**Kick-off: containerised battery energy storage system**

Depots and factories on weak grid connections need extra power at peak hours. They want a complete battery energy storage system in a 40 ft container, conversion equipment included, that is set down, cabled and switched on. We plan 200 a year.

**Output**
- 320 kW for two hours at the terminals: 400 V, 50 Hz, three phases and PEN.
- The batteries' DC voltage stays below 1500 V.

**Transport and site**
- ISO 40 ft high cube, doors shut: 12192 x 2438 x 2896 mm, +0/-10 in length and +0/-5 in width and height. ISO 1161 corners, twistlock centres 11985 x 2259 mm.
- ISO 1496-1: 192 t stacked on the corners, 3 kN on the roof.
- At most 18 t complete, for the usual site crane.
- Four site cables, 22 to 32 mm thick, come up through the floor 3350 mm from the left end and 1800 mm from the lane side.

**Service**
- Units stand with one long side on a service lane and the other on a fenced strip. Each end has 1.5 m free.
- Any battery unit can be exchanged from the lane without removing others. The site's lift table carries 150 kg.
- Open battery doors reach at most 250 mm into the lane and hold in a 15 m/s wind.

**Environment and safety**
- Outdoors, up to 40 °C, with dust and driving rain. Cells stay at 35 °C or less; the battery space meets IP55.
- A battery fire must not reach the conversion equipment within 60 minutes.
- If battery gas ignites, the pressure must not be released toward the lane.
- Gas alarm and gas clearing keep working for three hours without the grid.

**Cost**
Works cost at most 160,000 euros a unit, cells included.

Processes and suppliers are open.

# The design

**What two hours at 320 kW asks of the cells**

I estimate 23 kW for losses and cooling, so the cells must give about 343 kW for two hours, or 686 kWh. A 314 Ah lithium iron phosphate cell holds 3.2 V x 314 Ah = 1.0 kWh.

The 150 kg lift table sets the size of a battery unit. A pack of 52 cells would weigh 52 x 5.36 = 279 kg in cells alone. I take 16 cells: a 95 kg stack, 9 kg of tray and 4 kg of lid make about 108 kg and 16.1 kWh. At least 43 such modules are needed. I fit 48, or 772 kWh, because they fill a regular rack and leave something for ageing.

A third group of 24 would help ageing further, but it adds 2.6 t to an estimated 15.5 t and breaks the 18 t limit.

**One lane, so one wall of modules**

With one lane, every module must come out through the same long side. Six columns of eight, at 445 x 240 mm, fit behind an opening of 2880 x 2300 mm. Twelve columns of four would be easier to reach, but take 5.3 m of wall that the cooling and equipment doors need. An inside aisle would put people among the batteries.

Each module slides on folded rails and is held by four screws. The rail above holds its tail down while it is drawn out. From the left, the container holds a transformer, three cabinets, a partition, the air conditioner, a plain wall and the battery bay.

**Two strings, each with its own converter**

All 48 modules in series would exceed 1500 V. Two clusters of 24 give 24 x 16 x 3.65 V = 1402 V when full. At their nominal 1229 V and 157 A each, they supply 386 kW.

Paralleling them on one converter would save breakers, but each cluster could then feed a fault in the other. Separately, I estimate 10 kA a cluster, against breakers rated at 20 kA. Each therefore has its own 200 kW converter. A 400 kVA transformer steps 690 V down to 400 V and keeps the strings isolated from the earthed grid.

At full output the grid bars carry 386,000 / (1.73 x 400) = 557 A. Copper of 30 x 10 mm carries this at 1.9 A/mm².

**Air that stays inside, and air that passes through**

Outside air at 40 °C can't hold cells at 35 °C, and it brings dust. The battery room therefore has a closed air loop and a 12.5 kW air conditioner, against about 6 kW from the cells. Liquid plates would cool more evenly, but 48 sets of plates, hoses and couplings work against the cost target.

Cold air runs along a ceiling duct and down behind the racks. Spacers 8 mm thick with a 2 mm web leave a 3 mm slit on each side of it, between the cells. Two fans in each module draw the air through these slits into a duct between the cell rows. Foam baffles close the ways round.

Converters and transformer tolerate warmer air. They give off about 12 kW. Two fans rated at 1800 m³/h move 1 m³/s, so the air warms by 12 / 1.2 = 10 K, before filter losses. At 40 °C outside that makes 50 °C, for which the makers must confirm their ratings.

**A gas cloud with somewhere to go**

The partition has steel on both sides of 50 mm of rock wool, and an EI 60 fire door. Two deflagration vents face the fenced strip. Their four panels of 930 x 940 mm open 3.5 m².

On a gas alarm, two shutters open and a fan sweeps the room. The inlet, 300 x 300 mm, lies below the vents. In the lane wall, it would let pressure out toward the lane if the gas ignited during the sweep. On fire, an extinguishing agent is released. A 1 kWh standby supply feeds alarm and extraction: at 220 W, with the modules' fans and the contactors off, it lasts 1000 / 220 = 4.5 hours, before its own losses.

**A shell that is stacked and lifted**

Each corner post carries a quarter of 1883 kN. Its S355 tube, 176 x 160 x 6 mm, has 3795 mm² of steel: 124 MPa. Walls are 1.6 mm sheet, corrugated 36 mm deep, which stiffens them without thick plate.

Lifting is harder. An evenly spread 15.5 t bends each side by 114 kN m. A bottom rail alone, with a section modulus of 238 cm³, would see 480 MPa. Rails, posts and walls must work together as a girder.

**Doors that lie out of the way**

The two battery leaves are 1420 mm wide. Hinge axes in front of the leaves let them fold right back. The left one lies at 176.5° over the plain wall between battery bay and air conditioner, and the right one at 180° past the container's end. Stainless stays of 16 mm hold them. I estimate at most 2.6 kN and 160 MPa in a stay in the specified wind.

The wide equipment door is hooked back too, at 172° over the wall on its left, where it stands 0.29 m into the lane. At 90° it would stand 1.46 m out, and a vehicle could knock it onto someone in the doorway. That wall has no room for a stay's bracket inside the ISO envelope, so the leaf carries it and the wall has only an eye, in a trough.

The door frames stand 55 mm back, so that lock rods, handles and hinges stay inside the ISO envelope.

**Tools where the numbers are large**

At 200 containers, frame parts are sawn from tube and flat parts are laser cut and folded. Most frame sections, such as the posts' 176 x 160 mm and the bottom rails' 200 x 160 mm, are no stock sizes and must be rolled to order. Walls and roof are corrugated in a press. This needs few dedicated tools for the large parts, which serves the cost target.

Module parts are different: 9600 modules need 134,400 cell links and 67,200 cell spacers a year. Links are stamped in a progressive die, spacers moulded with draft, and end plates die cast with ribs. Trays are punched and folded.

Lock cams, keepers, rod bearings and hinge blades are investment cast, as their shapes would waste much bar. Cells, converters, transformer, switchgear, air conditioner, fire equipment and corner fittings are bought.

**Building from the open top**

1. Weld bottom frame, floor, posts, door frames, walls and top rails.
2. Lower in lining, partition, bearers, racks and ducts; close ceiling and roof; hang the battery doors; paint.
3. Bring fans, fire equipment, transformer and cabinets in through the wide equipment doorway or the air conditioner's opening, then fit the air conditioner and hang the equipment doors.
4. Load the modules from the bottom up and connect the series links last.

**Check against the brief**

- 320 kW for two hours: met when new, on estimated losses; 686 of 772 kWh is used. After about 11% fade it no longer holds; the buyer must say for how many years it has to.
- 400 V, 50 Hz, three phases and PEN: met, at three grid bars and the earth bar.
- Below 1500 V: met, 1402 V.
- Envelope and twistlock centres: drawn at nominal size, 12192 x 2438 x 2896 and 11985 x 2259 mm. The outer sizes are upper limits, so the welding jig must aim below them; by how much is to be worked out.
- Stacking and roof load: to be tested. The post figure leaves out the standard's factor of 1.8, which makes it 223 MPa, and its offset load. Offsets of 38 and 25 mm could add some 270 MPa in bending, beyond S355's yield, so the post must first be worked out with its frame, or thickened.
- 18 t: 15.5 t estimated; to be weighed.
- Site cables: met, four M40 glands for 22 to 32 mm at the given place.
- Exchange from the lane, 150 kg: met in weight, about 108 kg. The top module's underside is 2.35 m above ground; whether the table reaches it is to be asked.
- Battery doors in the lane: met, 181 mm for the left and 92 mm for the right. The right one takes 1.29 m of the 1.5 m at the end.
- Hold in wind: to be tested.
- Cells at 35 °C, and IP55: to be tested.
- 60 minutes' separation: to be tested as a complete wall; only the door is rated.
- Pressure release: away from the lane, as the vents and the inlet shutter face the fenced strip. At 0.05 bar, when the vents open, each battery leaf takes 16 kN and the air conditioner, bolted only at its foot, 10 kN; their fastenings are to be worked out. The vent area and the gas sweep are to be tested.
- Three hours without the grid: 4.5 calculated, before the supply's losses; to be tested.
- 160,000 euros: not costed; quotes are needed before release.

Some weak spots stay open. One air conditioner serves all the cells, so its failure stops the unit; the buyer must say if a second is needed. The narrow equipment door is hooked at 90°, where it stands 0.68 m into the lane. Folded back, it would cover half the air conditioner's grille, so the manual must ask for a barrier in the lane while it is open, if the buyer allows one there; otherwise the leaf must be divided. The door bays have no wall to carry shear, so the frame round them must be worked out in bending, and a lift then tested at twice the fully loaded weight, as ISO 1496-1 asks. The same goes for the agent pipe's light hangers, against the nozzle's recoil.

design.py (build123d, millimetres) builds the pieces and their assembly, and ends with product, the parts list, where each made piece names the folder of its shop programs. Part 1 of 7:

FILE: design.py
"""Containerised battery energy storage system: 40 ft high cube, 2 clusters of 24 modules, 772 kWh, 386 kW."""

import math
from collections import defaultdict

from build123d import *


def grid(us, vs):
    return [(u, v) for u in us for v in vs]


def pair(apart, middle=0):
    return (middle - apart / 2, middle + apart / 2)


def row(count, pitch, middle=0):
    return [middle + (k - (count - 1) / 2) * pitch for k in range(count)]


def about(middle, spots):
    return [(middle[0] + u, middle[1] + v) for u, v in spots]


def span(ends):
    return ends[1] - ends[0]


def mid(ends):
    return (ends[0] + ends[1]) / 2


# x runs from the equipment end, y from the door side, z from the ground.
L, W, H = 12192, 2438, 2896

# Frame
CORNER_L, CORNER_W, CORNER_H = 178, 162, 118  # ISO 1161
CORNER_HOLE = (103.5, 89.5)  # twistlock slots at 11985 x 2259, ISO 668
INSET = 2  # the frame stands back from the corner fittings
INNER = CORNER_W  # inner face of rails and posts
FRAME_D = INNER - INSET
BASE_Z, TOP_Z = (30, 230), (2730, 2870)  # bottom and top rails
WALL_Z = (BASE_Z[1], TOP_Z[0])
SIDE_X, ROOM_X, ROOM_Y = (CORNER_L, L - CORNER_L), (INNER, L - INNER), (INNER, W - INNER)
HEAVY_WALL, TUBE_WALL = 6, 4
END_RAIL_W = 200
POST_W = 100
FRONT_POSTS = (3680, 6160, 7260, 8894)
REAR_POSTS = (3119, FRONT_POSTS[1], 9087)
REAR_BAY = REAR_POSTS[2] - REAR_POSTS[1] - POST_W
FLOOR, FLOOR_T = 215, 4
FLOOR_L = span(ROOM_X) / 2
JOIST_H, JOIST_W, JOIST_PITCH = 120, 60, FLOOR_L / 8

# Walls and roof. Walls, roof panels and linings are butt welded from strips of coil width; each is drawn and cut as one sheet
WALL_T, WALL_Y = 1.6, 14
WAVE, WAVE_CREST, WAVE_SLOPE, WAVE_DEPTH = 278, 72, 68, 36
ROOF_PANELS, ROOF_T, ROOF_W = 3, 2, 2238
ROOF_L = span(SIDE_X) / ROOF_PANELS
RIBS, RIB_PITCH, RIB_W, RIB_L, RIB_H, RIB_SLOPE = 18, 218, 90, 1950, 18, 30

# Door openings
DOOR_Y, JAMB_W, JAMB_D, SILL_H = 55, 70, 100, 100
OPEN_Z = (WALL_Z[0] + SILL_H, WALL_Z[1] - SILL_H)
BAY_X = (FRONT_POSTS[3] + POST_W, SIDE_X[1])  # frame of the battery doors
ENTRY_X = (FRONT_POSTS[0] + POST_W, FRONT_POSTS[1])  # frame of the louvred and the narrow door
WIDE_OPEN = span(BAY_X) / 2 - JAMB_W
MULLION_W = 140
NARROW_OPEN = span(ENTRY_X) - 2 * JAMB_W - WIDE_OPEN - MULLION_W

# Louvres and the air conditioner's bay
LOUVRE_W, LOUVRE_H, LOUVRE_RIM, LOUVRE_D, LOUVRE_FLANGE, SLATS = 1100, 400, 25, 70, 3, 10
FILTER_D, FILTER_PLEATS = 30, row(36, 30)
VENT_W, VENT_H, VENT_D, VENT_X, VENT_Z, VENT_T = 1200, 500, 120, 8, 2300, 2
EXHAUST_W, EXHAUST_D, EXHAUST_H, EXHAUST_Y, EXHAUST_HOLES, FAN_PLATE_T = 380, 320, 140, pair(540), grid(pair(350), pair(350)), 6
FAN_PLATE_SCREWS = [(y + u, v) for y in EXHAUST_Y for u, v in EXHAUST_HOLES]
COOLER_X = (FRONT_POSTS[1] + POST_W, FRONT_POSTS[2])
COOLER_GAP, COOLER_SEAL_T, COOLER_SEAL_W = 10, 14, 30  # the welded opening may be 4 larger or smaller
COOLER_Z, COOLER_D = (550, OPEN_Z[1] - COOLER_GAP), 600
STAND_T, STAND_BACK, HAND_HOLES, HAND_HOLE = 4, 660, grid(pair(640), [-150]), (240, 180, 20)
COOLER_BOLTS = grid(pair(880), (260, 540))

# Lining and partition of the battery room
LINER_T, WOOL, CEILING = 1, 50, 2740
PARTITION_X, PARTITION_T = 6180, 2
BEAM_X, BEAM_WALL = (6176, 6236), 2
LINED_X = (PARTITION_X + PARTITION_T + WOOL + LINER_T, ROOM_X[1] - LINER_T)
CEILING_X = (BEAM_X[1], L - INSET - END_RAIL_W)
SHORT_WALL_X = (FRONT_POSTS[2] + POST_W, FRONT_POSTS[3])
HATCH, HATCH_W, HATCH_H, HATCH_LAP, HATCH_FRAME, HATCH_GAP = (1060, 1300), 600, 1600, 40, 20, 4
HATCH_X, HATCH_AXIS, HATCH_HINGE_Z, HATCH_SWITCH, HATCH_SWING = (10, 56), (66, -282), pair(1100), (230, 820), 103  # it opens until its lever meets the air conditioner
TROUGH_Y, CABLE_Z = 1620, 300  # the line of the floor cables
HIGH_TRANSIT = (350, 2680)  # the safety wiring passes here, apart from the power cables
TRANSIT_W, TRANSIT_H = 200, 80
TRANSIT_SCREWS = grid(pair(TRANSIT_W + 24), pair(TRANSIT_H - 20))
PIPE_Y, PIPE_LOW, PIPE_D = 2000, 1500, 42
ENTRY = (3350, 1800)  # site cables come up through the floor
GLAND_X, GLAND_OPENING, GLAND_LAP = row(4, 90), (360, 110), 20
EARTH_PAD, EARTH_PAD_T = 60, 20  # outside, in the end walls' last troughs

# Door leaves: x from the hinge axis, y from the outer face, z from half height
DOOR_GAP = 10
WIDE_LEAF, NARROW_LEAF, LEAF_H = WIDE_OPEN - 2 * DOOR_GAP, NARROW_OPEN - 2 * DOOR_GAP, span(OPEN_Z) - 2 * DOOR_GAP
LEFT_OPEN, RIGHT_OPEN = 176.5, 180  # how far the battery doors stand open
LEFT_SWING, RIGHT_SWING, LOUVRED_SWING, NARROW_SWING = 178.3, 182, 175, 170  # until a leaf meets its stay's bracket, the wall or a post
STILE, STILE_WALL = 80, 2.5
SKIN_Y, SKIN_T = 6, 2
PANEL_H = LEAF_H - 2 * STILE
GROOVES, GROOVE_W, GROOVE_SLOPE, GROOVE_D = (-800, -265, 0, 265, 800), 190, 35, 25
LOUVRE_Z = 705
LINER_EDGE, LINER_SEAM, LINER_STRIPS = 26, 3, 3
LINER_SPOTS, LINER_END_SPOTS, SPOT_D, SPOT_IN = row(6, 440), pair(228), 7, 14
LINER_W = (WIDE_LEAF - 2 * LINER_EDGE + LINER_SEAM) / LINER_STRIPS - LINER_SEAM
DOOR_WOOL = 45
GASKET_T, GASKET_FACE, GASKET_LIP, GASKET_D = 13, 40, 3, 45  # squeezed to DOOR_GAP when the leaf is shut; a jig centres the hinge lugs in the opening as welded
MEETING_SEAL = (-4, 2 * DOOR_GAP + 4)  # where the battery leaves meet, the right one's gasket presses on the left one's bare stile
HINGE_Z, HINGE_X, HINGE_Y = row(4, 700), 50, 33  # the axis lies beside and before the leaf
HINGE_H, LUG_T, BLADE_H, BLADE_T, PIN_D = 100, 6, 86, 8, 12
EYE_D, LUG_HOLE, PIN_PLAY = 12.2, 12.5, 0.05

RIVET_HOLE = 8.2
ROD_D, ROD_WALL, ROD_PLAY, ROD_Y, ROD_X = 30, 3, 0.8, -32, (160, 580)  # from the free edge
BEARING_Z, BEARING_H, BEARING_FOOT, BEARING_RIVETS = (-1035, -390, 132, 1035), 40, 6, pair(70)  # the outer ones lie close to the leaf's rails
LINED_BEARING_Z = (*BEARING_Z[:2], BEARING_Z[-1])  # on the battery leaves
ROD_HALF = BEARING_Z[-1] + BEARING_H / 2 + 0.5
DRAIN_D, DRAIN_Z = 10, pair(2 * ROD_HALF - 44)  # on its back, for the zinc bath
CAM_Z = span(OPEN_Z) / 2 + SILL_H / 2
TOE_REACH, TOE_T, TOE_H = 26, 14, 24
BEARING_WALL, BEARING_SLIT, NOSE_H = 6, TOE_T + 2, 8  # a bearing's slit passes the cam's toe and nose
HANDLE_Z, HANDLE_X, HANDLE_Y, HANDLE_L, HANDLE_W, HANDLE_T = -635, 38, 1.5, 350, 30, 10
CATCH_X, CATCH_T, CATCH_LIP = 160, 4, 20
UNLOCK, HANDLE_LIFT, HANDLE_UP = 90, 15, 87
SWITCH_Z, SWITCH_SCREWS, SWITCH_DROP, SWITCH_NOSE, SWITCH_GAP = 30, pair(40), 52, 18, 5  # door switches behind the headers
BAY_SWITCHES, ENTRY_SWITCHES = pair(500, span(BAY_X) / 2), (1300, 1850)

# Door stays. A wind of 15 m/s, or 300 N at a wide leaf's edge, loads a stay with 2.6 kN at most: 160 MPa in bright-drawn rod that yields at 400
STAY_D, STAY_L, STAY_BEND, STAY_LEGS, STAY_CHAMFER, STAY_LIFT = 16, 300, 24, (130, 58), 2, 45  # legs: pivot and tip
STAY_HOLE, STAY_Y, STAY_LEDGE, STAY_T, STAY_H, STAY_END, STAY_CORNER = 17, 30, 50, 4, 50, 24, 15
STAY_RUN = [(0, -STAY_LEGS[0]), (0, 0), (STAY_L, 0), (STAY_L, -STAY_LEGS[1])]
STAY_RISE = STAY_BEND - math.sqrt((STAY_BEND - STAY_D / 2) ** 2 - (STAY_BEND - STAY_HOLE / 2) ** 2)  # its bends seat in the mouths of the holes
STAY_COLLAR_D, STAY_COLLAR_T = 28, 3  # washer DIN 1440
BAY_STAY_Z, ENTRY_STAY_Z = 405, 352
LEFT_STAY_X = mid(SHORT_WALL_X) - 1.5 * WAVE  # its bracket spans two crests
RIGHT_STAY_X, LOUVRED_STAY_X, ENTRY_STAY_X = 530, 632, 455  # brackets from the hinge axis; the louvred leaf's eye lies in a trough of the long wall
ENTRY_HELD = {"louvred door": 172, "narrow door": 90}  # how far the equipment room's doors are held open

# Racks: x from the rack's middle, y from its face, z from the ground
RACK_X, RACK_Y, RACK_TOP = (9845, 11200), 200, 2625
COLUMN, TIER, TIERS, FIRST_TIER = 445, 240, 8, 665
COLUMNS = row(3, COLUMN)
TIER_Z = [FIRST_TIER + k * TIER for k in range(TIERS)]
RACK_TUBE, RACK_WALL, TAPPED_WALL, UPRIGHT_W, BACKSTOP_W = 40, 3, 6, 60, 100
RACK_HOLE = 7.5  # for M6 screws into welded uprights
RACK_W = span(RACK_X)
RACK_INSIDE = RACK_W - 2 * RACK_TUBE
END_UPRIGHT_X = (RACK_W - RACK_TUBE) / 2
TIER_BEAM_Z = (637, 662)
STUB_X, SCREW_IN = (-COLUMN / 2, 137.5), UPRIGHT_W / 2 - RACK_TUBE / 2  # screws lie SCREW_IN to each side of a wide upright's middle
BLANK_T, BLANK_Z, BLANK_SCREW_Z = 1.5, (258, 634), (375, 490, 605)
RAIL_T, RAIL_H, LEDGE = 2.5, 60, 28
LADDER_STILE, LADDER_FLANGE, LEDGE_LEAD, RUNNER_FOOT = 22, 24, 10, 30
BACKSTOP_X = sorted((*pair(RACK_W - BACKSTOP_W), *pair(COLUMN)))
TIE_L = 135
JOIST_X = sorted([*(INNER + k * JOIST_PITCH for k in range(1, 12)), *{x + dx for x in RACK_X for dx in pair(RACK_W) + pair(COLUMN)}])  # one under each line of uprights

# Battery module: x from its middle, y from the rack's face, z from its underside
CASE_W, CASE_D, CASE_H, CASE_T, CASE_SIDE = 377, 830, 232, 2, 50  # depth
RACK_D = CASE_D + 2
FACE_W = COLUMN - 2
EAR_SCREWS = grid(pair(COLUMN - 2 * SCREW_IN), pair(115, CASE_H / 2))
LID_T, LID_PLAY, LID_LOW, LID_PEG = 0.8, 0.05, 16, 0.45
LID_PEGS, LID_PEG_D = grid(row(4, 200, CASE_D / 2), [32]), 6
HOIST_SPOTS, HOIST_HOLE = grid(pair(CASE_D - 60, CASE_D / 2), [34]), 11  # in both sides, for a four-leg sling; too small for a finger
LID_BEADS, BEAD_L, BEAD_W, BEAD_H = grid([0], row(4, 170, CASE_D / 2)), 200, 8, 2
FAN, FAN_D, FAN_BORE, FAN_HUB = 60, 25, 57, 28
FAN_SPOTS, FAN_SCREWS, FAN_LEADS = grid(pair(280), [119]), grid(pair(50), pair(50)), grid(pair(176), [22])
TAP_COLLAR = {3: 1.3, 4: 1.5, 5: 1.8}  # as high as the hole's metal gives: a nut's length of thread or nearly
LEAD_BORE, LEAD_COLLAR = 8, 2  # a drawn collar rounds each fan lead's hole
BOW_SPOTS, BOW_PITCH, BOW_D, BOW_H, BOW_BEND, BOW_HOLE = grid(pair(360), [74]), 96, 8, 34, 12, 8.1
BOW_RUN = [(y, z) for y, zs in zip(pair(BOW_PITCH), ((-CASE_T, BOW_H), (BOW_H, -CASE_T))) for z in zs]
INLET_SPOTS, INLET_W, INLET_H = grid(row(17, 20), pair(90, 110)), 10, 80
TERMINAL_SPOTS, COVER_W, COVER_H, COVER_D = grid(pair(112), [196]), 68, 70, 30
NECK_W, NECK_H, TERMINAL_SCREWS, TERMINAL_BOLT_Y = 40, 44, grid(pair(54), [0]), 34
PORT_SPOTS, PORT_W, SHORT_PORT_W, PORT_H, PORT_D = grid([140], (54, 200)), 55, 27, 13, 14
MODULE_PORTS = [(*spot, PORT_W) for spot in PORT_SPOTS]
BOARD_T = 1.6
BOARD_X, BOARD_Z, BOARD_SHOULDER = (10, 174), (40, 214), (92, 184)
FAN_HEADERS, HARNESS_Z = (22, 100), 125  # on the board's lower and left edge
HOUSING_T, HOUSING_RIM, HOUSING_BRIM, SHROUD_T, SHROUD_H, SHROUD_BARB, SHROUD_SLIT = 2, 1.5, 2.5, 1.2, 2.5, 0.85, 1.5
COAT_ROOM, PORT_PLAY = 0.3, (1.2, 0.6)  # for the powder coat under the barbs, and for coat and shrinkage along and across the shrouds
CLIP_W, CLIP_BARB, CLIP_WINDOW, CLIP_ROOT, CLIP_PLAY = 8, 0.8, 3.5, 0.5, 0.15
ROOT_R = 0.6  # at the roots of moulded ribs and walls
BOARD_CLIPS = [(60, BOARD_Z[0], -90), (150, BOARD_Z[0], -90), (104, BOARD_Z[1], 90), (BOARD_X[0], 80, 180), (BOARD_X[0], 160, 180), (FAN_SPOTS[1][0] - FAN / 2 - 2, FAN_SPOTS[1][1], 0)]  # and the way out

# Cell stack
CELL_L, CELL_T, CELL_H, POLE_PITCH, POLE_D, POLE_H = 173.9, 71.7, 204.6, 123, 16, 2.6  # prismatic 280 to 314 Ah
BURST_L, BURST_W = 28, 18
CELLS_IN_ROW, CELL_X, SPACER_T, SPACER_WEB, STACK_Y = 8, pair(187), 8, 2, 430
PAD_W, PAD_H, PAD_T, PAD_GAP = 354, 196, 12, 8  # a foam pad at each end, squeezed by a third: 3 kN on each row, and room for the cells' scatter and swelling
CELL_PITCH = CELL_T + SPACER_T
CELL_Y, SPACER_Y = row(CELLS_IN_ROW, CELL_PITCH, STACK_Y), row(CELLS_IN_ROW + 1, CELL_PITCH, STACK_Y)
STACK_W, STACK_L = 365.5, CELLS_IN_ROW * CELL_PITCH + SPACER_WEB + 2 * PAD_GAP
STACK_FLOOR_T, STACK_FLOOR_W, STACK_FLOOR_L, STACK_FLOOR_H = 1, CASE_W - 2 * CASE_T - 0.4, STACK_L + 24, 214  # from a can to earthed metal: 11 through air, 20 along a surface
CELL_Z = CASE_T + STACK_FLOOR_T
CELL_TOP = CELL_Z + CELL_H
POLE_Z = CELL_TOP + POLE_H
INNER_POLE, OUTER_POLE = pair(POLE_PITCH, CELL_X[1])
DRAFT, CAST_DRAFT = 1, 1.5
SPACER_H, SPACER_RIB, SPACER_RIBS = 204, 1.4, row(13, 16)
LIP_H, LIP_REACH, HOOK_X, HOOK_W, BARB = 30, 10, 122, 3, 0.9
END_PLATE_W, END_PLATE_T, END_PLATE_H, END_WEB, END_WINDOW = 366, 32, 196, 4, 34
END_BAY_W, END_BAY_H, END_BAYS, END_RIB = 53, 18.3, 10, 3
END_BAY_X = row(3, END_BAY_W, 98)
END_FOOT, END_FOOT_W, END_FOOT_T, END_LIFT, FOOT_STOCK, END_SCREW_X = 20, 22, 8.5, 7, 1, pair(234)
FOOT_GROOVE, FOOT_SETBACK = (12, 5), 8  # the feet are cored out, and stand back from the cells
STACK_SCREWS, STACK_SCREW_L = grid(END_SCREW_X, pair(STACK_L + 2 * END_PLATE_T + END_FOOT, STACK_Y)), 12
FOOT_HOLE, FOOT_WASHER = 9, (15, 1.2)  # they take up 2 mm more or less of the straps' length
STRAP_W, STRAP_T, STRAP_Z, STRAP_R = 25, 1, (41, 141), 6
STACK_FACES, BAFFLE_T, REAR_BAFFLE_W = pair(STACK_L + 2 * END_PLATE_T, STACK_Y), 5, 60
LINK_W, LINK_T, LINK_OVER, LINK_R, SIGHT_HOLE = 40, 2.5, 15, 5, 4
HUMP_W, HUMP_H = 14, 4.5  # it gives as the cells swell
LINK_SPOTS, BARRIER_SPOTS = ([(sign * poles[k % 2], y) for sign in (-1, 1) for k, y in enumerate(SPACER_Y[1:-1])] for poles in ((OUTER_POLE, INNER_POLE), (INNER_POLE, OUTER_POLE)))
ROW_TAPS = [(INNER_POLE, CELL_Y[0] - 18), *((x, y - 18) for x, y in LINK_SPOTS if x > 0)]
TAPS = [*ROW_TAPS, (0, CELL_Y[-1] - 12), *((-x, y) for x, y in reversed(ROW_TAPS))]  # the 17 sensing points, from minus to plus
STRIP_W, STRIP_Y, STRIP_HEAD = 22, (100, 750), (32, 26)
TAP_PADS = [(math.copysign(3, x), y) if x else (0, y - 16) for x, y in TAPS]
CANOPY_T, CANOPY_H, CANOPY_RIB, NOSE_W, NOSE_Y = 2.5, 13, 1.4, 170, 18  # the cover's nose reaches over the terminal bolts
CANOPY_FEET, CANOPY_FOOT, SPRUE_Y, SPRUE_D = grid(pair(2 * OUTER_POLE + LINK_W + 6), CELL_Y), 16, 410, 4.5
DAM_Y, DAM_Z, DAM_NOTCH = STACK_FACES[0] - BAFFLE_T / 2, (POLE_H + LINK_T + 0.4, CASE_H - CASE_T - CELL_TOP - 0.4), 8  # from the output bars to the lid; the harness passes the notch
DRAWN_OUT = (1, 2, 3)  # rack, column and tier of the module that slides out; its stack is drawn piece by piece
UNSCREW = 9 * 360

# High-voltage box: x from its middle, y from the rack's face, z from its underside
BOX_X, BOX_Z = mid((STUB_X[1] + SCREW_IN, END_UPRIGHT_X)), 412
BOX_W, BOX_D, BOX_H, BOX_LID_T = 428, 600, 222, 1  # depth
BOX_SCREWS = grid(pair(2 * (END_UPRIGHT_X - BOX_X)), pair(66, BOX_H / 2))
BOX_EAR_H, BOX_LID_SCREWS = 122, grid(pair(440, BOX_D / 2), [34])
BOX_BOW_SPOTS = grid(pair(452), [BOX_H / 2])
SOCKET_SPOTS, SOCKET_D, SOCKET_SCREWS = grid(pair(316), (67, 152)), 22, grid(pair(31), [0])  # battery left, converter right; plus below
BUTTON_SPOT, LAMP_SPOTS = (-78, BOX_H / 2), grid((-99, -54), [38])
BOX_PORT_Z, BOX_PORT_X, BOX_SHORT_PORT_X = 184, (-104, -46), (3, 47, 107)
BOX_PORTS = [(x, BOX_PORT_Z, w) for xs, w in ((BOX_PORT_X, PORT_W), (BOX_SHORT_PORT_X, SHORT_PORT_W)) for x in xs]
CLUSTER_BOARD_W, CLUSTER_BOARD_Z = 270, (124, 212)
CLUSTER_CLIPS = [*((x, z, turn) for x in pair(224) for z, turn in zip(CLUSTER_BOARD_Z, (-90, 90))), *zip(pair(CLUSTER_BOARD_W), (165, 165), (180, 0))]
BUTTON_HEADER, LAMP_HEADERS, COIL_HEADERS, HALL_HEADER, SHUNT_HEADER, VOLTS_HEADER = -100, (-124, -62), row(3, 14, -32), 20, 62, 126  # on its lower edge
APRON_HOLES, APRON_NOTCHES = grid(pair(340, BOX_X), [335]), grid((BOX_X - 110, BOX_X - 48), [390])
APRON_SLOT, PANEL_HOLE = (64, 48, 18), 28
DECK_W, DECK_Y, DECK_Z, DECK_T = 400, (24, 584), 26, 5
LANE_X, BAR_W, BAR_T = pair(90), 25, 3  # minus lane, plus lane
PAD_Y, CONTACTOR_Y, CONTACTOR_POLES, FUSE_Y, FUSE_PITCH = 160, 270, pair(40), 460, 160
CONTACTOR_H, INSULATOR_H, INSULATOR_SCREWS, FUSE_BLADE = 76, 50, grid(pair(50), [0]), 3
ISOLATOR_Y, RELAY_SPOT, RESISTOR_SPOT = 85, (145, 270), (145, 440)
ISOLATOR_SCREWS, CONTACTOR_SCREWS, RELAY_SCREWS, RESISTOR_SCREWS = grid(pair(166), pair(70)), grid([0], pair(96)), grid([0], pair(64)), grid([0], pair(150))
SWITCH_BAR_Y = (PAD_Y, CONTACTOR_Y + CONTACTOR_POLES[0])
FUSE_BAR_ENDS = ((CONTACTOR_Y + CONTACTOR_POLES[1], CONTACTOR_H), (FUSE_Y - FUSE_PITCH / 2, INSULATOR_H + FUSE_BLADE))  # y and z of its seats

# Holes and panels of the rack's face
MODULE_SCREW_Z = sorted({z + dz for z in TIER_Z for _, dz in EAR_SCREWS})
LOWER_SCREW_Z = sorted({*BLANK_SCREW_Z, *(BOX_Z + z for _, z in BOX_SCREWS)})
STUB_Z, UPRIGHT_Z = (FLOOR + RACK_TUBE, TIER_BEAM_Z[0]), (TIER_BEAM_Z[1], RACK_TOP - RACK_TUBE)
WIDE_BLANK_X, NARROW_BLANK_X, APRON_X = (-END_UPRIGHT_X, STUB_X[0] - SCREW_IN), (STUB_X[0] + SCREW_IN, STUB_X[1] - SCREW_IN), (STUB_X[1] + SCREW_IN, END_UPRIGHT_X)
LEAD_HOLE = (COLUMNS[0] + TERMINAL_SPOTS[0][0], 615)

# Condenser grille, from the air conditioner's underside
GRILLE_W, GRILLE_Z, GRILLE_T = 950, (695, 2065), 8

# Air ducts
DUCT_T = 1.5
PLENUM_W, PLENUM_Z, PLENUM_D, PLENUM_TONGUE = RACK_W - 20, (TIER_BEAM_Z[1], 2615), 180, 47
PLENUM_Y = RACK_Y + RACK_D + RACK_TUBE + PLENUM_D  # its back, and the front of the trunk
TRUNK_X, TRUNK_W, TRUNK_H, DUCT_FLANGE = (LINED_X[0], 11873), 500, 410, 25
TRUNK_L = span(TRUNK_X) / 2
AIR_Z, AIR_W, AIR_H = 2470, 700, 240

# Fire suppression
BOTTLE_D, BOTTLE_H, VALVE = 300, 1180, 80
BOTTLE_X, BAND_Z, BAND_T = PARTITION_X - BOTTLE_D / 2, 1050, 4
BAND_SCREWS = grid(pair(BOTTLE_D + 60, PIPE_Y), [BAND_Z])
PIPE_RISER, PIPE_HIGH, NOZZLE_X, NOZZLE_Z, PIPE_THREAD = 6400, 2690, 7900, 2100, 20  # the jets pass 250 under the air trunk, 1.2 m or more from racks and air conditioner
JETS, JET_D = row(5, 36, -90), 10
PIPE_START, PIPE_WALL, PIPE_BEND, PIPE_PITCH = BOTTLE_X + VALVE / 2 - PIPE_THREAD, 4, 3 * PIPE_D, 1.5
PIPE_RUN = [(x - PIPE_START, z - PIPE_LOW) for x, z in ((PIPE_START, PIPE_LOW), (PIPE_RISER, PIPE_LOW), (PIPE_RISER, PIPE_HIGH), (NOZZLE_X, PIPE_HIGH), (NOZZLE_X, NOZZLE_Z))]
HANGER_X, HANGER_T = (6900, 7700), 1.5
DAMPER_W, DAMPER_T, DAMPER_X, DAMPER_PIN, DAMPER_FLANGE, DAMPER_SWING = 300, 2, (-93, 62), 8, 7, 80  # from the lining to the outside, about the flap
RELIEF_SPOT, EXTRACT_SPOT = (1480, 2050), (2030, 2500)  # in the end wall: one lets off the agent's pressure, the other's fan draws vent gas from under the ceiling
BLAST_W, BLAST_H, BLAST_D, BLAST_FRAME, BLAST_Z = 1950, 1000, 155, 30, 2000  # deflagration vents in the rear wall, 3.5 m2 in all
BLAST_X = [x + POST_W + REAR_BAY / 2 for x in REAR_POSTS[1:]]
INTAKE_SPOT = (BLAST_X[0], 700)  # in the rear wall, below the first vent
STATION_X, STATION_Z, STATION, STATION_SCREWS, STATION_HOLE = 7414, (1400, 2300), 72, grid([0], pair(96)), 12  # stop button and beacon on the front wall, beyond the open left leaf
DETECTOR_X, DETECTOR_Y, DETECTOR_SCREWS = (8000, 8800), 800, grid([0], pair(116))
LAMP_X, SOUNDER_X, ROOM_LAMP, SOUNDER = 7300, mid(DETECTOR_X), (1060, 2400), (440, 2000)  # under the ceiling; on the partition
FIRE_PANEL, FIRE_PANEL_SCREWS = (440, 1500), grid([0], pair(380))
PARTITION_SCREWS = [(y + u, z + v) for (y, z), screws in (((TROUGH_Y, CABLE_Z), TRANSIT_SCREWS), (HIGH_TRANSIT, TRANSIT_SCREWS), (FIRE_PANEL, FIRE_PANEL_SCREWS)) for u, v in screws]

# Cabinets: x from the middle, y from the front, z from the underside
CAB_W, CAB_D, CAB_H, CAB_T, CAB_BASE, CAB_RETURN = 900, 750, 1900, 2, 3, 30
CAB_X, CAB_Y = [ENTRY[0] + 920 * k for k in range(3)], 1450  # grid, converters, and control with the DC breakers
CAB_INSIDE = CAB_W - 2 * CAB_T
SLING_H, SLING_HOLES = 60, pair(600, CAB_D / 2)
BEARER_W, BEARER_T = 60, 20
CAB_Z = FLOOR + BEARER_T
CAB_BOLT_X, CAB_BOLT_Y = pair(740), pair(630, CAB_D / 2)
CAB_BOLTS = grid(CAB_BOLT_X, CAB_BOLT_Y)
CAB_DOOR_W, CAB_DOOR_H, CAB_DOOR_D, CAB_DOOR_GAP = 850, 1880, 20, 2
CAB_HINGE, CAB_HINGE_Z, CAB_LOCK_X = (-443, -10), pair(1400, CAB_H / 2), 385
CAB_SWING = (108, 155, 155)  # until a door meets the guard or its neighbour
SCREEN_SPOT, STOP_SPOT = (0, 450), (0, 180)
PLATE_Y, PLATE_T, PLATE_Z = 450, 5, 300
SHELF_Z, SHELF_Y, SHELF_T, SHELF_BACK = (1080, 1450), (100, 744), 6, 55
CONVERTER_W, CONVERTER_D, CONVERTER_H, CONVERTER_Y = 700, 600, 260, 432
CONVERTER_SCREWS, CONVERTER_PINS, CONVERTER_PIN = grid(pair(240), [-CONVERTER_D / 2 - 20]), grid(pair(560), [32]), 12  # it slides onto pins at the back, and is screwed at the front
POLE, BREAKER_H, BREAKER_D, BREAKER_PADS, TERMINAL_COVER = 70, 275, 105, pair(245), 20
GRID_BREAKER, AC_BREAKER, BRANCH_BREAKERS, DC_BREAKERS = (0, 950), (0, 650), grid(pair(540), [650]), grid(pair(360), [650])
AUX_FUSES, TAP_FUSES, UPS = (260, 750), (0, 870), (-140, 1125)
AUX_FUSES_SIZE, TAP_FUSES_SIZE, UPS_SIZE = (106, 200, 85), (90, 130, 65), (400, 280, 220)
AUX_FUSES_SCREWS, TAP_FUSES_SCREWS, UPS_SCREWS = grid([0], pair(220)), grid([0], pair(150)), grid(pair(340), pair(300))
GRID_BAR_Z = (480, 510, 680, GRID_BREAKER[1] + BREAKER_PADS[0])  # two holes for the site's lugs (bar end 30), post, breaker
BUS_W, BUS_T = 30, 10
FUSE_LUG, BAR_LUG, STAR_LUG = (8.4, 10, 14.5, 20), (10.5, 10, 14.5, 22), (10.5, 15.5, 21, 32)  # hole, bore, barrel and palm: DIN 46235 for 50 and 120 mm2
LUG_RISE, LUG_BORES = 45, 4  # the barrel's angle, and its length in bores
EARTH_BAR_Z, EARTH_SCREWS, EARTH_LUGS, EARTH_BAR_T = 360, pair(450), row(4, 45, -112.5), 10  # the first hole is for the site's PEN conductor
EARTH_BLOCK_X, EARTH_BLOCK_H, EARTH_BLOCK_SCREWS, EARTH_WAYS = 120, 20, pair(110), row(5, 18)
EARTH_BLOCK_HOLES = [EARTH_BLOCK_X + x for x in EARTH_BLOCK_SCREWS]
EARTH_BLOCK_SPOTS = grid(EARTH_BLOCK_HOLES, [EARTH_BAR_Z])  # masked from the coat
CT_Z, CT_SCREWS = 590, grid(pair(3 * POLE + 14), [0])
SHIELD_T, SHIELD_FOOT, SHIELD_W, SHIELD_Z, SHIELD_NOTCH = 3, 30, 250, (380, 895), (36, 88)
SHIELD_D, SHIELD_SCREWS = BREAKER_D + 2 + SHIELD_T, grid(pair(SHIELD_W + SHIELD_FOOT + SHIELD_T), [mid(SHIELD_Z)])
DIN_Z, DIN_L, DIN_H, DIN_SCREWS = 1550, 600, 7.5, pair(570)  # DIN rail 35 x 7.5
GRID_DEVICES = {"Energy meter": -150, "AC surge protector": -60, "Auxiliary breakers": 90, "Fan contactors": 230}
CONTROL_DEVICES = {"System controller": -215, "Safety relay": -145, "Guard relay": -118, "Fuse terminals": -66, "Power supply": 22, "Insulation monitor": 112}
ARRESTER_X = pair(60, 214)  # one for each cluster
WIREWAY_W, WIREWAY_D, WIREWAY_T, FINGER_PITCH, FINGER_GAP = 60, 80, 2, 20, 12  # slotted wiring duct
RISER_X, RISER_Z, LEVEL_DUCT_L = 406, (340, 1300), 740
LEVEL_DUCT = (RISER_X + (WIREWAY_W - LEVEL_DUCT_L) / 2, RISER_Z[1] + WIREWAY_W / 2)  # it lies on the riser, under the DIN rail
RISER_SCREWS, LEVEL_DUCT_SCREWS = (grid(row(3, length / 2 - 50), [0]) for length in (span(RISER_Z), LEVEL_DUCT_L))
WIREWAY_SCREWS = [*((RISER_X, mid(RISER_Z) + u) for u, _ in RISER_SCREWS), *((LEVEL_DUCT[0] + u, LEVEL_DUCT[1]) for u, _ in LEVEL_DUCT_SCREWS)]
WIREWAY_PLACES = [(across, PLATE_Y - out) for out in row(6, 12, WIREWAY_D / 2) for across in row(3, FINGER_PITCH)]  # of the cables in them
TROUGH_W, TROUGH_H, TROUGH_T = 230, 60, 1.5
CAB_WINDOW, CAB_WINDOW_SPOT = (TROUGH_W + 10, 120, 20), (TROUGH_Y - CAB_Y, CABLE_Z - CAB_Z + 10)
TROUGH_X = (LINED_X[0] + 20, 11900)
LANES = row(9, 21)  # of the cables in the transit and the trough
TROUGH_LID_X, TROUGH_LID_T = (6560, 9160), 2  # where people walk
WALL_TRAY_X, WALL_TRAY_W, WALL_TRAY_H = (LINED_X[0] + 300, LINED_X[1]), 70, 30  # behind the header, for the safety wiring
WALL_TRAY = (INNER + LINER_T + WALL_TRAY_W / 2, HIGH_TRANSIT[1] + 5)
AISLE_Y = 700

# Transformer, its feet over two cross members, and its guard
TRAFO, TRAFO_FEET, LIMB_X = (mid(JOIST_X[:2]), TROUGH_Y - 420), pair(670), row(3, 440)
TRAFO_BOLTS = grid(TRAFO_FEET, TRAFO_FEET)
COIL_D, COIL_Z, LIMB_D, YOKE_H = 410, (330, 1050), 190, 180
COIL_TERMINALS, COIL_BORES, TERMINAL_FACE, TERMINAL_DEPTH = (160, 360, 560), (19, 19, 26), COIL_D / 2 + 70, 35  # 690 V, star point, 400 V
CORE_EARTH = (TRAFO_FEET[1] + 70, 250, 60)  # the mouth of its earth terminal
FRAME_EARTH = TRAFO_FEET[0] - 80  # on a bearer, masked from paint
TRAY_X = (TRAFO[0] + TRAFO_FEET[1] + 100, CAB_X[0] - CAB_W / 2 - 60)
GUARD_X, GUARD_H, GUARD_T = 2600, 2000, 2
GATE_Y, GATE_Z, GATE_SWING = INNER + RACK_TUBE / 2 - CAB_HINGE[0], FLOOR + GUARD_H - mid((CAB_H, CAB_DOOR_H)), 99  # a cabinet's door; the transformer passes through it
GUARD_Y = (GATE_Y + CAB_W / 2 - CAB_RETURN, ROOM_Y[1] - 5)
GATE_SWITCH, GATE_SWITCH_SIZE, GATE_SWITCH_SCREWS = (GUARD_Y[0] + 22, 1600), (24, 50, 18), grid([0], pair(70))


# ---------------------------------------------------------------- Sketches and features that many pieces share

FRONT, BACK, LEFT, RIGHT, DOWN = (90, 0, 0), (-90, 0, 0), (0, -90, 0), (0, 90, 0), (180, 0, 0)  # where a piece's +z looks
ABOUT = (0, 0, 180)
STAND = (Align.CENTER, Align.CENTER, Align.MIN)
HANG = (Align.CENTER, Align.CENTER, Align.MAX)
CUT = Mode.SUBTRACT
PITCH = {3: 0.5, 4: 0.7, 5: 0.8, 6: 1, 8: 1.25, 10: 1.5, 12: 1.75}
CLEAR = {3: 3.4, 4: 4.5, 5: 5.5, 6: 6.6, 8: 9, 10: 11, 12: 13.5}
PAN_HEAD = {3: (5.6, 2.4), 4: (8, 3.1), 5: (9.5, 3.7), 6: (12, 4.6)}
HEX_HEAD = {8: (13, 5.3), 10: (16, 6.4), 12: (18, 7.5)}
SPRING_WASHER = {8: (18, 2), 10: (23, 2.5)}  # DIN 6796, pressed flat
BUS_HEAD = {d: HEX_HEAD[d][1] + t for d, (_, t) in SPRING_WASHER.items()}
TERMINAL_BOLT_L, FUSE_BOLT_L, TAP_BOLT_L, BAR_BOLT_L = 16, 20, 20, 25
TAPPING_PILOT = 3.8


def front(y):
    """The plane at y for sketches in (x, z); it looks toward -y."""
    return Plane.XZ.offset(-y)


def side(x):
    """The plane at x for sketches in (y, z); it looks toward +x."""
    return Plane.YZ.offset(x)


def level(z):
    return Plane.XY.offset(z)


def hollow(w, h, wall):
    """Section of a rectangular tube, one corner at the origin."""
    with BuildSketch() as section:
        with Locations((w / 2, h / 2)):
            RectangleRounded(w, h, 2 * wall)
            RectangleRounded(w - 2 * wall, h - 2 * wall, wall, mode=CUT)
    return section.sketch


def folded(path, t):
    """Section of sheet t thick that lies left of the path, bent at each corner to an inside radius of t."""
    points = [Vector(*p) for p in path]
    ways = [(b - a).normalized() for a, b in zip(points, points[1:])]
    lefts = [Vector(-w.Y, w.X) for w in (ways[0], *ways, ways[-1])]
    others = [p + (a + b) * (t / (1 + a.dot(b))) for p, a, b in zip(points, lefts, lefts[1:])]
    bends = [(q, p) if a.cross(b).Z > 0 else (p, q) for p, q, a, b in zip(points[1:], others[1:], ways, ways[1:])]
    with BuildSketch() as section:
        Polygon(*points, *reversed(others), align=None)
        for corners, radius in zip(zip(*bends), (t, 2 * t)):
            fillet([v for v in section.vertices() if any((Vector(v) - c).length < 0.001 for c in corners)], radius)
    return section.sketch


def trough(w, h, t):
    """Section of a channel, w over its legs and h high, its back centred on the origin."""
    return folded([(-w / 2, h), (-w / 2, 0), (w / 2, 0), (w / 2, h)], t)


def hood(w, low, high, t):
    """Section of a channel that is open downward."""
    return folded([(w / 2, low), (w / 2, high), (-w / 2, high), (-w / 2, low)], t)


def pan(l, w, h, t):
    """A sheet l x w on z = 0 with four flanges h high; the corners are relieved."""
    extrude(side(0) * trough(w, h, t), l / 2 - 2.5 * t, both=True)
    extrude(front(0) * trough(l, h, t), w / 2 - 2.5 * t, both=True)


def block(xs, ys, zs, mode=Mode.ADD):
    with Locations((mid(xs), mid(ys), mid(zs))):
        Box(abs(span(xs)), abs(span(ys)), abs(span(zs)), mode=mode)


def drill(plane, spots, d, depth=None):
    with Locations(*[plane * Pos(*spot) for spot in spots]):
        Hole(d / 2, depth)


def pegs(plane, spots, d, h):
    with Locations(*[plane * Pos(*spot) for spot in spots]):
        Cylinder(d / 2, abs(h), align=STAND if h > 0 else HANG)


def windows(plane, spots, w, h, r, depth):
    with BuildSketch() as outline:
        with Locations(*spots):
            RectangleRounded(w, h, r) if r else Rectangle(w, h)
    extrude(plane.offset(-depth) * outline.sketch, 2 * depth, mode=CUT)


def once(make):
    """Builds a shape only once for all the pieces that share it."""
    shapes = []

    def shared():
        if not shapes:
            shapes.append(make())
        return shapes[0]

    return shared


def bend_slits(spots, along):
    """Slits across bends of thin sheet that are too long for the brake in one line"""
    with Locations(*spots):
        Box(*(DUCT_T if axis == along else 10 for axis in "xyz"), mode=CUT)


def thread(d, start, end, male=False, pitch=None):
    return {"male": male, "d": d, "pitch": pitch or PITCH[d], "from": list(start), "to": list(end)}


def tapped(plane, spots, d, depth, male=False):
    """Threads that run from spots on a plane to a depth behind it."""
    return [thread(d, plane.from_local_coords((*s, 0)), plane.from_local_coords((*s, -depth)), male) for s in spots]


# ---------------------------------------------------------------- Standard fasteners


def make_pan_screw(d, length):
    across, high = PAN_HEAD[d]
    with BuildPart() as screw:
        Cylinder(across / 2, high, align=STAND)
        chamfer(screw.edges().sort_by(Axis.Z)[-1], 0.45 * high)
        Cylinder(d / 2, length, align=HANG)
        with BuildSketch(level(high)):
            Rectangle(d, d / 5)
            Rectangle(d / 5, d)
        extrude(amount=-high / 2, mode=CUT)
    return screw.part


def make_hex_bolt(d, length):
    flats, high = HEX_HEAD[d]
    with BuildPart() as bolt:
        with BuildSketch():
            RegularPolygon(flats / 2, 6, major_radius=False)
        extrude(amount=high)
        Cylinder(d / 2, length, align=HANG)
    return bolt.part


def with_washer(plain, across, t):
    """A screw whose captive washer bears on z = 0."""
    with BuildPart() as bolt:
        Cylinder(across / 2, t, align=STAND)
        with Locations((0, 0, t)):
            add(plain)
    return bolt.part


def make_bus_bolt(d, length):
    return with_washer(make_hex_bolt(d, length), *SPRING_WASHER[d])


def make_stack_screw():
    return with_washer(make_pan_screw(5, STACK_SCREW_L), *FOOT_WASHER)


def make_tapping_screw():
    with BuildPart() as screw:
        with BuildSketch(Plane.XZ):
            Polygon((0, -13), (0.5, -13), (2.4, -9.2), (2.4, 0), (4.5, 0), (4.5, 2.3), (3, 4), (0, 4), align=None)
        revolve(axis=Axis.Z)
    return screw.part


def make_rivet(d, grip):
    rim, high = 0.875 * d, 0.6 * d
    with BuildPart() as rivet:
        with BuildSketch(Plane.XZ):
            with BuildLine():
                TangentArc((0, high), (rim, 0), tangent=(1, 0))
                Polyline((rim, 0), (d / 2, 0), (d / 2, -grip), (rim, -grip))
                TangentArc((0, -grip - high), (rim, -grip), tangent=(1, 0))
                Line((0, -grip - high), (0, high))
            make_face()
        revolve(axis=Axis.Z)
    return rivet.part


# ---------------------------------------------------------------- Shell


def make_corner_fitting(top, hand):
    """ISO 1161 fitting; its outer corner is the origin, and it reaches along +x (hand 1) or -x (hand -1)."""
    x, y = CORNER_HOLE
    with BuildPart() as fitting:
        Box(CORNER_L, CORNER_W, CORNER_H, align=Align.MIN)
        fillet(fitting.edges().filter_by(Axis.Z).sort_by_distance((0, 0, 0))[0], 8)
        block((20, CORNER_L - 12), (20, CORNER_W - 12), (28.5, CORNER_H - 12), CUT)
        with BuildSketch(Plane.XY):
            with Locations((x, y)):
                SlotOverall(124.5, 63.5)
        extrude(amount=30, mode=CUT)
        with BuildSketch(front(21)):
            with Locations((x, 62)):
                SlotOverall(79.5, 51, rotation=90)
        extrude(amount=21, mode=CUT)
        with BuildSketch(side(0)):
            with Locations((y, 62)):
                SlotOverall(*((73, 63.5) if top else (79.5, 51)), rotation=90)
        extrude(amount=21, mode=CUT)
        if top:
            mirror(about=Plane.XY, mode=Mode.REPLACE)
        if hand < 0:
            mirror(about=Plane.YZ, mode=Mode.REPLACE)
    return fitting.part


def upright_tube(w, d, wall, height):
    """An upright length of rectangular tube."""
    with BuildPart() as post:
        extrude(hollow(w, d, wall), height)
    return post.part


def level_tube(d, h, wall, length):
    """A length of rectangular tube along x."""
    with BuildPart() as beam:
        extrude(side(0) * hollow(d, h, wall), length)
    return beam.part


def plain_sheet(x, y, z):
    """A plain rectangular sheet or slab, one corner at the origin."""
    with BuildPart() as sheet:
        Box(x, y, z, align=Align.MIN)
    return sheet.part


def door_header(length, switches):
    with BuildPart() as header:
        extrude(side(0) * hollow(JAMB_D, SILL_H, TUBE_WALL), length)
        drill(front(JAMB_D), [(x + dx, SWITCH_Z) for x in switches for dx in SWITCH_SCREWS], 4, TUBE_WALL + 1)  # door switches
    return header.part


def make_cross_member():
    with BuildPart() as member:
        path = [(JOIST_W / 2, 0), (-JOIST_W / 2, 0), (-JOIST_W / 2, -JOIST_H), (JOIST_W / 2, -JOIST_H)]
        extrude(front(0) * folded(path, TUBE_WALL), -span(ROOM_Y))
    return member.part


def make_entry_floor_plate():
    with BuildPart() as plate:
        Box(FLOOR_L, span(ROOM_Y), FLOOR_T, align=Align.MIN)
        windows(level(0), [(ENTRY[0] - INNER, ENTRY[1] - INNER)], *GLAND_OPENING, 10, FLOOR_T)
    return plate.part


def make_gland_plate():
    """Austenitic, so that no magnetic ring closes round a single phase"""
    with BuildPart() as plate:
        with BuildSketch():
            RectangleRounded(*(size + 2 * GLAND_LAP for size in GLAND_OPENING), 10)
        extrude(amount=FLOOR_T)
        drill(level(0), grid(GLAND_X, [0]), 40.3)  # gland holes M40
    return plate.part


def wave(width):
    """Section of a corrugated wall: crests on y = 0, centred, with a flat at each end."""
    foot = WAVE_CREST / 2 + WAVE_SLOPE
    crests = row(int(width // WAVE), WAVE, width / 2)
    folds = [(x + dx, y) for x in crests for dx, y in ((-foot, WAVE_DEPTH), (-WAVE_CREST / 2, 0), (WAVE_CREST / 2, 0), (foot, WAVE_DEPTH))]
    return [(0, WAVE_DEPTH), *folds, (width, WAVE_DEPTH)]


def corrugated_wall(width, *openings):
    """openings: the ends of each, along the wall and over the ground."""
    with BuildPart() as wall:
        extrude(folded(wave(width), WALL_T), span(WALL_Z))
        for along, heights in openings:
            block(along, (-1, 2 * WAVE_DEPTH), [z - WALL_Z[0] for z in heights], CUT)
    return wall.part


def damper_openings(start, *spots):
    return [(pair(DAMPER_W, along - start), pair(DAMPER_W, z)) for along, z in spots]


def blast_opening():
    return pair(BLAST_W, REAR_BAY / 2), pair(BLAST_H, BLAST_Z)


def station_holes():
    """x, z and diameter, in the short wall, of the holes for the stop button's and the beacon's leads and screws."""
    holes = [(0, STATION_HOLE), *((v, TAPPING_PILOT) for _, v in STATION_SCREWS)]
    return [(STATION_X - SHORT_WALL_X[0], z + v - WALL_Z[0], d) for z in STATION_Z for v, d in holes]


def make_roof_panel():
    with BuildPart() as rib:
        for z, grow in ((0, RIB_SLOPE), (RIB_H, 0)):
            with BuildSketch(level(z)):
                SlotOverall(RIB_L + 2 * grow, RIB_W + 2 * grow, rotation=90)
        loft(ruled=True)
    with BuildPart() as panel:
        Box(ROOF_L, ROOF_W, ROOF_T, align=STAND)
        for z, mode in ((ROOF_T, Mode.ADD), (0, CUT)):
            with Locations(*[(x, 0, z) for x in row(RIBS, RIB_PITCH)]):
                add(rib.part, mode=mode)
    return panel.part


def make_vent_box():
    with BuildPart() as box:
        pan(VENT_W, VENT_H, VENT_D, VENT_T)
        windows(level(0), [(0, 0)], LOUVRE_W + 2, LOUVRE_H + 2, 2, VENT_T)
    return box.part


def make_fan_plate():
    with BuildPart() as plate:
        Box(VENT_W + 20, VENT_H + 20, FAN_PLATE_T, align=STAND)
        drill(level(0), [(y, 0) for y in EXHAUST_Y], EXHAUST_D)
        drill(level(0), FAN_PLATE_SCREWS, 6)
    return plate.part


def make_louvre():
    """Weather louvre; the flange seats on z = 0 and y is up. Its filter cassette is drawn as open pleats"""
    pitch = LOUVRE_H / SLATS
    with BuildPart() as louvre:
        Box(LOUVRE_W + 2 * LOUVRE_RIM, LOUVRE_H + 2 * LOUVRE_RIM, LOUVRE_FLANGE, align=STAND)
        Box(LOUVRE_W, LOUVRE_H, LOUVRE_D, align=HANG)
        Box(LOUVRE_W - 4, LOUVRE_H - 4, 3 * LOUVRE_D, mode=CUT)
        with BuildSketch(side(0)):
            with Locations(*[(y, 0) for y in row(SLATS, pitch)]):
                Polygon((-19, 3), (-19, 1.5), (-8, 1.5), (15, -30), (17, -30), (-7, 3), align=None)
        extrude(amount=LOUVRE_W / 2 - 1, both=True)
        with Locations(*[(x, 0, -LOUVRE_D) for x in FILTER_PLEATS]):
            Box(1.5, LOUVRE_H - 2, FILTER_D, align=STAND)
    return louvre.part


def make_cooler_stand():
    """Its front is the wall under the air conditioner; a spanner reaches the bolts through its back."""
    with BuildPart() as stand:
        path = [(STAND_BACK, FLOOR - COOLER_Z[0]), (STAND_BACK, 0), (WALL_Y, 0), (WALL_Y, WALL_Z[0] - COOLER_Z[0])]
        extrude(side(0) * folded(path, STAND_T), span(COOLER_X) / 2, both=True)
        drill(level(0), COOLER_BOLTS, CLEAR[12], STAND_T)
        windows(front(STAND_BACK), HAND_HOLES, *HAND_HOLE, 2 * STAND_T)
    return stand.part


def partition_layer(t, screwed=False):
    """One layer of the partition, with the openings for hatch, cables and pipe; drawn at its height and depth."""
    with BuildPart() as layer:
        block((0, t), ROOM_Y, (FLOOR, CEILING))
        windows(side(0), [HATCH], HATCH_W + 3, HATCH_H + 3, 2, t)
        windows(side(0), [(TROUGH_Y, CABLE_Z), HIGH_TRANSIT], TRANSIT_W + 1, TRANSIT_H + 1, 1, t)
        drill(side(0), [(PIPE_Y, PIPE_LOW)], PIPE_D + 1)
        drill(side(0), BAND_SCREWS + PARTITION_SCREWS, TAPPING_PILOT if screwed else 8)
        drill(side(0), [(y, z + v) for y, z in (ROOM_LAMP, SOUNDER) for _, v in DETECTOR_SCREWS], 3.2 if screwed else 8)
    return layer.part


def end_layer(t, low):
    """One layer of the end wall's lining, from the height low up."""
    with BuildPart() as layer:
        Box(t, span(ROOM_Y), WALL_Z[1] - low, align=Align.MIN)
        windows(side(0), [(y - INNER, z - low) for y, z in (RELIEF_SPOT, EXTRACT_SPOT)], DAMPER_W + 1, DAMPER_W + 1, 0, t)
    return layer.part


def front_layer(t, low, lap=0):
    """One layer of the short wall's lining, from the height low up; it lies on each post by lap."""
    with BuildPart() as layer:
        Box(span(SHORT_WALL_X) + 2 * lap, t, WALL_Z[1] - low, align=Align.MIN)
        drill(front(0), [(STATION_X - SHORT_WALL_X[0] + lap, z - low) for z in STATION_Z], STATION_HOLE)
    return layer.part


def rear_layer(length, t, low, vents, intakes=()):
    """One layer of the rear wall's lining, from the height low up."""
    with BuildPart() as layer:
        Box(length, t, WALL_Z[1] - low, align=Align.MIN)
        windows(front(0), grid(vents, [BLAST_Z - low]), BLAST_W + 4, BLAST_H + 4, 2, t)
        if intakes:
            windows(front(0), grid(intakes, [INTAKE_SPOT[1] - low]), DAMPER_W + 1, DAMPER_W + 1, 0, t)
    return layer.part


def ceiling_layer(t, hole):
    with BuildPart() as layer:
        Box(span(CEILING_X), span(ROOM_Y), t, align=Align.MIN)
        drill(level(0), [(x - CEILING_X[0], DETECTOR_Y + v - INNER) for x in (LAMP_X, SOUNDER_X, *DETECTOR_X) for _, v in DETECTOR_SCREWS], hole)
    return layer.part

def make_hatch_frame():
    """A fire door's frame, with its gasket and switch as one solid, simplified. Its flange lies on the partition at x = 0."""
    (seat, back), (x, y) = HATCH_X, HATCH_AXIS
    with BuildPart() as frame:
        block((-3, 0), pair(HATCH_W + 2 * HATCH_LAP), pair(HATCH_H + 2 * HATCH_LAP))
        block((0, back), pair(HATCH_W), pair(HATCH_H))
        for start, rim in ((seat, HATCH_FRAME), (-3, 2 * HATCH_FRAME)):
            block((start, back), pair(HATCH_W - 2 * rim), pair(HATCH_H - 2 * rim), CUT)
        block((-28, 0), pair(60, HATCH_SWITCH[0]), pair(30, HATCH_SWITCH[1]))
        for z in HATCH_HINGE_Z:
            block((back, x), (y - 6, y), (z - 40, z))
            pegs(level(z), [HATCH_AXIS], 16, -40)
            pegs(level(z), [HATCH_AXIS], 8, 25)
    return frame.part


def make_hatch():
    """The leaf, with its levers as one solid, simplified. It opens into the battery room, whose pressure seats it."""
    (seat, back), (x, y), rim = HATCH_X, HATCH_AXIS, HATCH_FRAME + HATCH_GAP
    lever = HATCH_W / 2 - 90
    with BuildPart() as hatch:
        block(HATCH_X, pair(HATCH_W - 2 * rim), pair(HATCH_H - 2 * rim))
        for z in HATCH_HINGE_Z:
            block((back, x), (y + 3, y + 60), (z, z + 40))
            pegs(level(z), [HATCH_AXIS], 16, 40)
            drill(level(z), [HATCH_AXIS], 8.1, 27)
        pegs(side(seat - 50), [(lever, 0)], 20, span(HATCH_X) + 100)
        for grip in (seat - 50, back + 50):
            block(pair(14, grip), (lever - 120, lever + 12), pair(24))
    return hatch.part


def make_blast_vent():
    """A frame with two insulated burst panels as one solid, simplified; +y is the outside."""
    w, h = (BLAST_W - 3 * BLAST_FRAME) / 2, BLAST_H - 2 * BLAST_FRAME
    with BuildPart() as vent:
        block(pair(BLAST_W), (0, BLAST_D), pair(BLAST_H))
        for y, depth in ((0, BLAST_D - WOOL - 10), (BLAST_D, 10)):
            windows(front(y), grid(pair(w + BLAST_FRAME), [0]), w, h, 20, depth)
    return vent.part


def make_earth_pad():
    with BuildPart() as pad:
        Box(EARTH_PAD, EARTH_PAD, EARTH_PAD_T, align=STAND)
        Hole(6)  # M12 for the site's earth lug
    return pad.part


def make_bottom_side_rail():
    return level_tube(FRAME_D, span(BASE_Z), HEAVY_WALL, span(SIDE_X))


def make_bottom_end_rail():
    return level_tube(FRAME_D, span(BASE_Z), HEAVY_WALL, span(ROOM_Y))


def make_top_side_rail():
    return level_tube(FRAME_D, span(TOP_Z), TUBE_WALL, span(SIDE_X))


def make_top_end_rail():
    return level_tube(END_RAIL_W, span(TOP_Z), TUBE_WALL, span(ROOM_Y))


def make_corner_post():
    return upright_tube(CORNER_L - INSET, FRAME_D, HEAVY_WALL, H - 2 * CORNER_H)


def make_wall_post():
    return upright_tube(POST_W, FRAME_D, TUBE_WALL, span(WALL_Z))


def make_floor_plate():
    return plain_sheet(FLOOR_L, span(ROOM_Y), FLOOR_T)


def make_battery_sill():
    return level_tube(JAMB_D, SILL_H, TUBE_WALL, span(BAY_X))


def make_battery_header():
    return door_header(span(BAY_X), BAY_SWITCHES)


def make_entry_sill():
    return level_tube(JAMB_D, SILL_H, TUBE_WALL, span(ENTRY_X))


def make_entry_header():
    return door_header(span(ENTRY_X), ENTRY_SWITCHES)


def make_jamb():
    return upright_tube(JAMB_W, JAMB_D, TUBE_WALL, span(OPEN_Z))


def make_mullion():
    return upright_tube(MULLION_W, JAMB_D, TUBE_WALL, span(OPEN_Z))


def make_long_wall():
    return corrugated_wall(FRONT_POSTS[0] - CORNER_L)


def make_short_wall():
    sheet = corrugated_wall(span(SHORT_WALL_X))
    with BuildPart() as wall:
        add(sheet)
        for x, z, d in station_holes():
            drill(front(0), [(x, z)], d)
    return wall.part
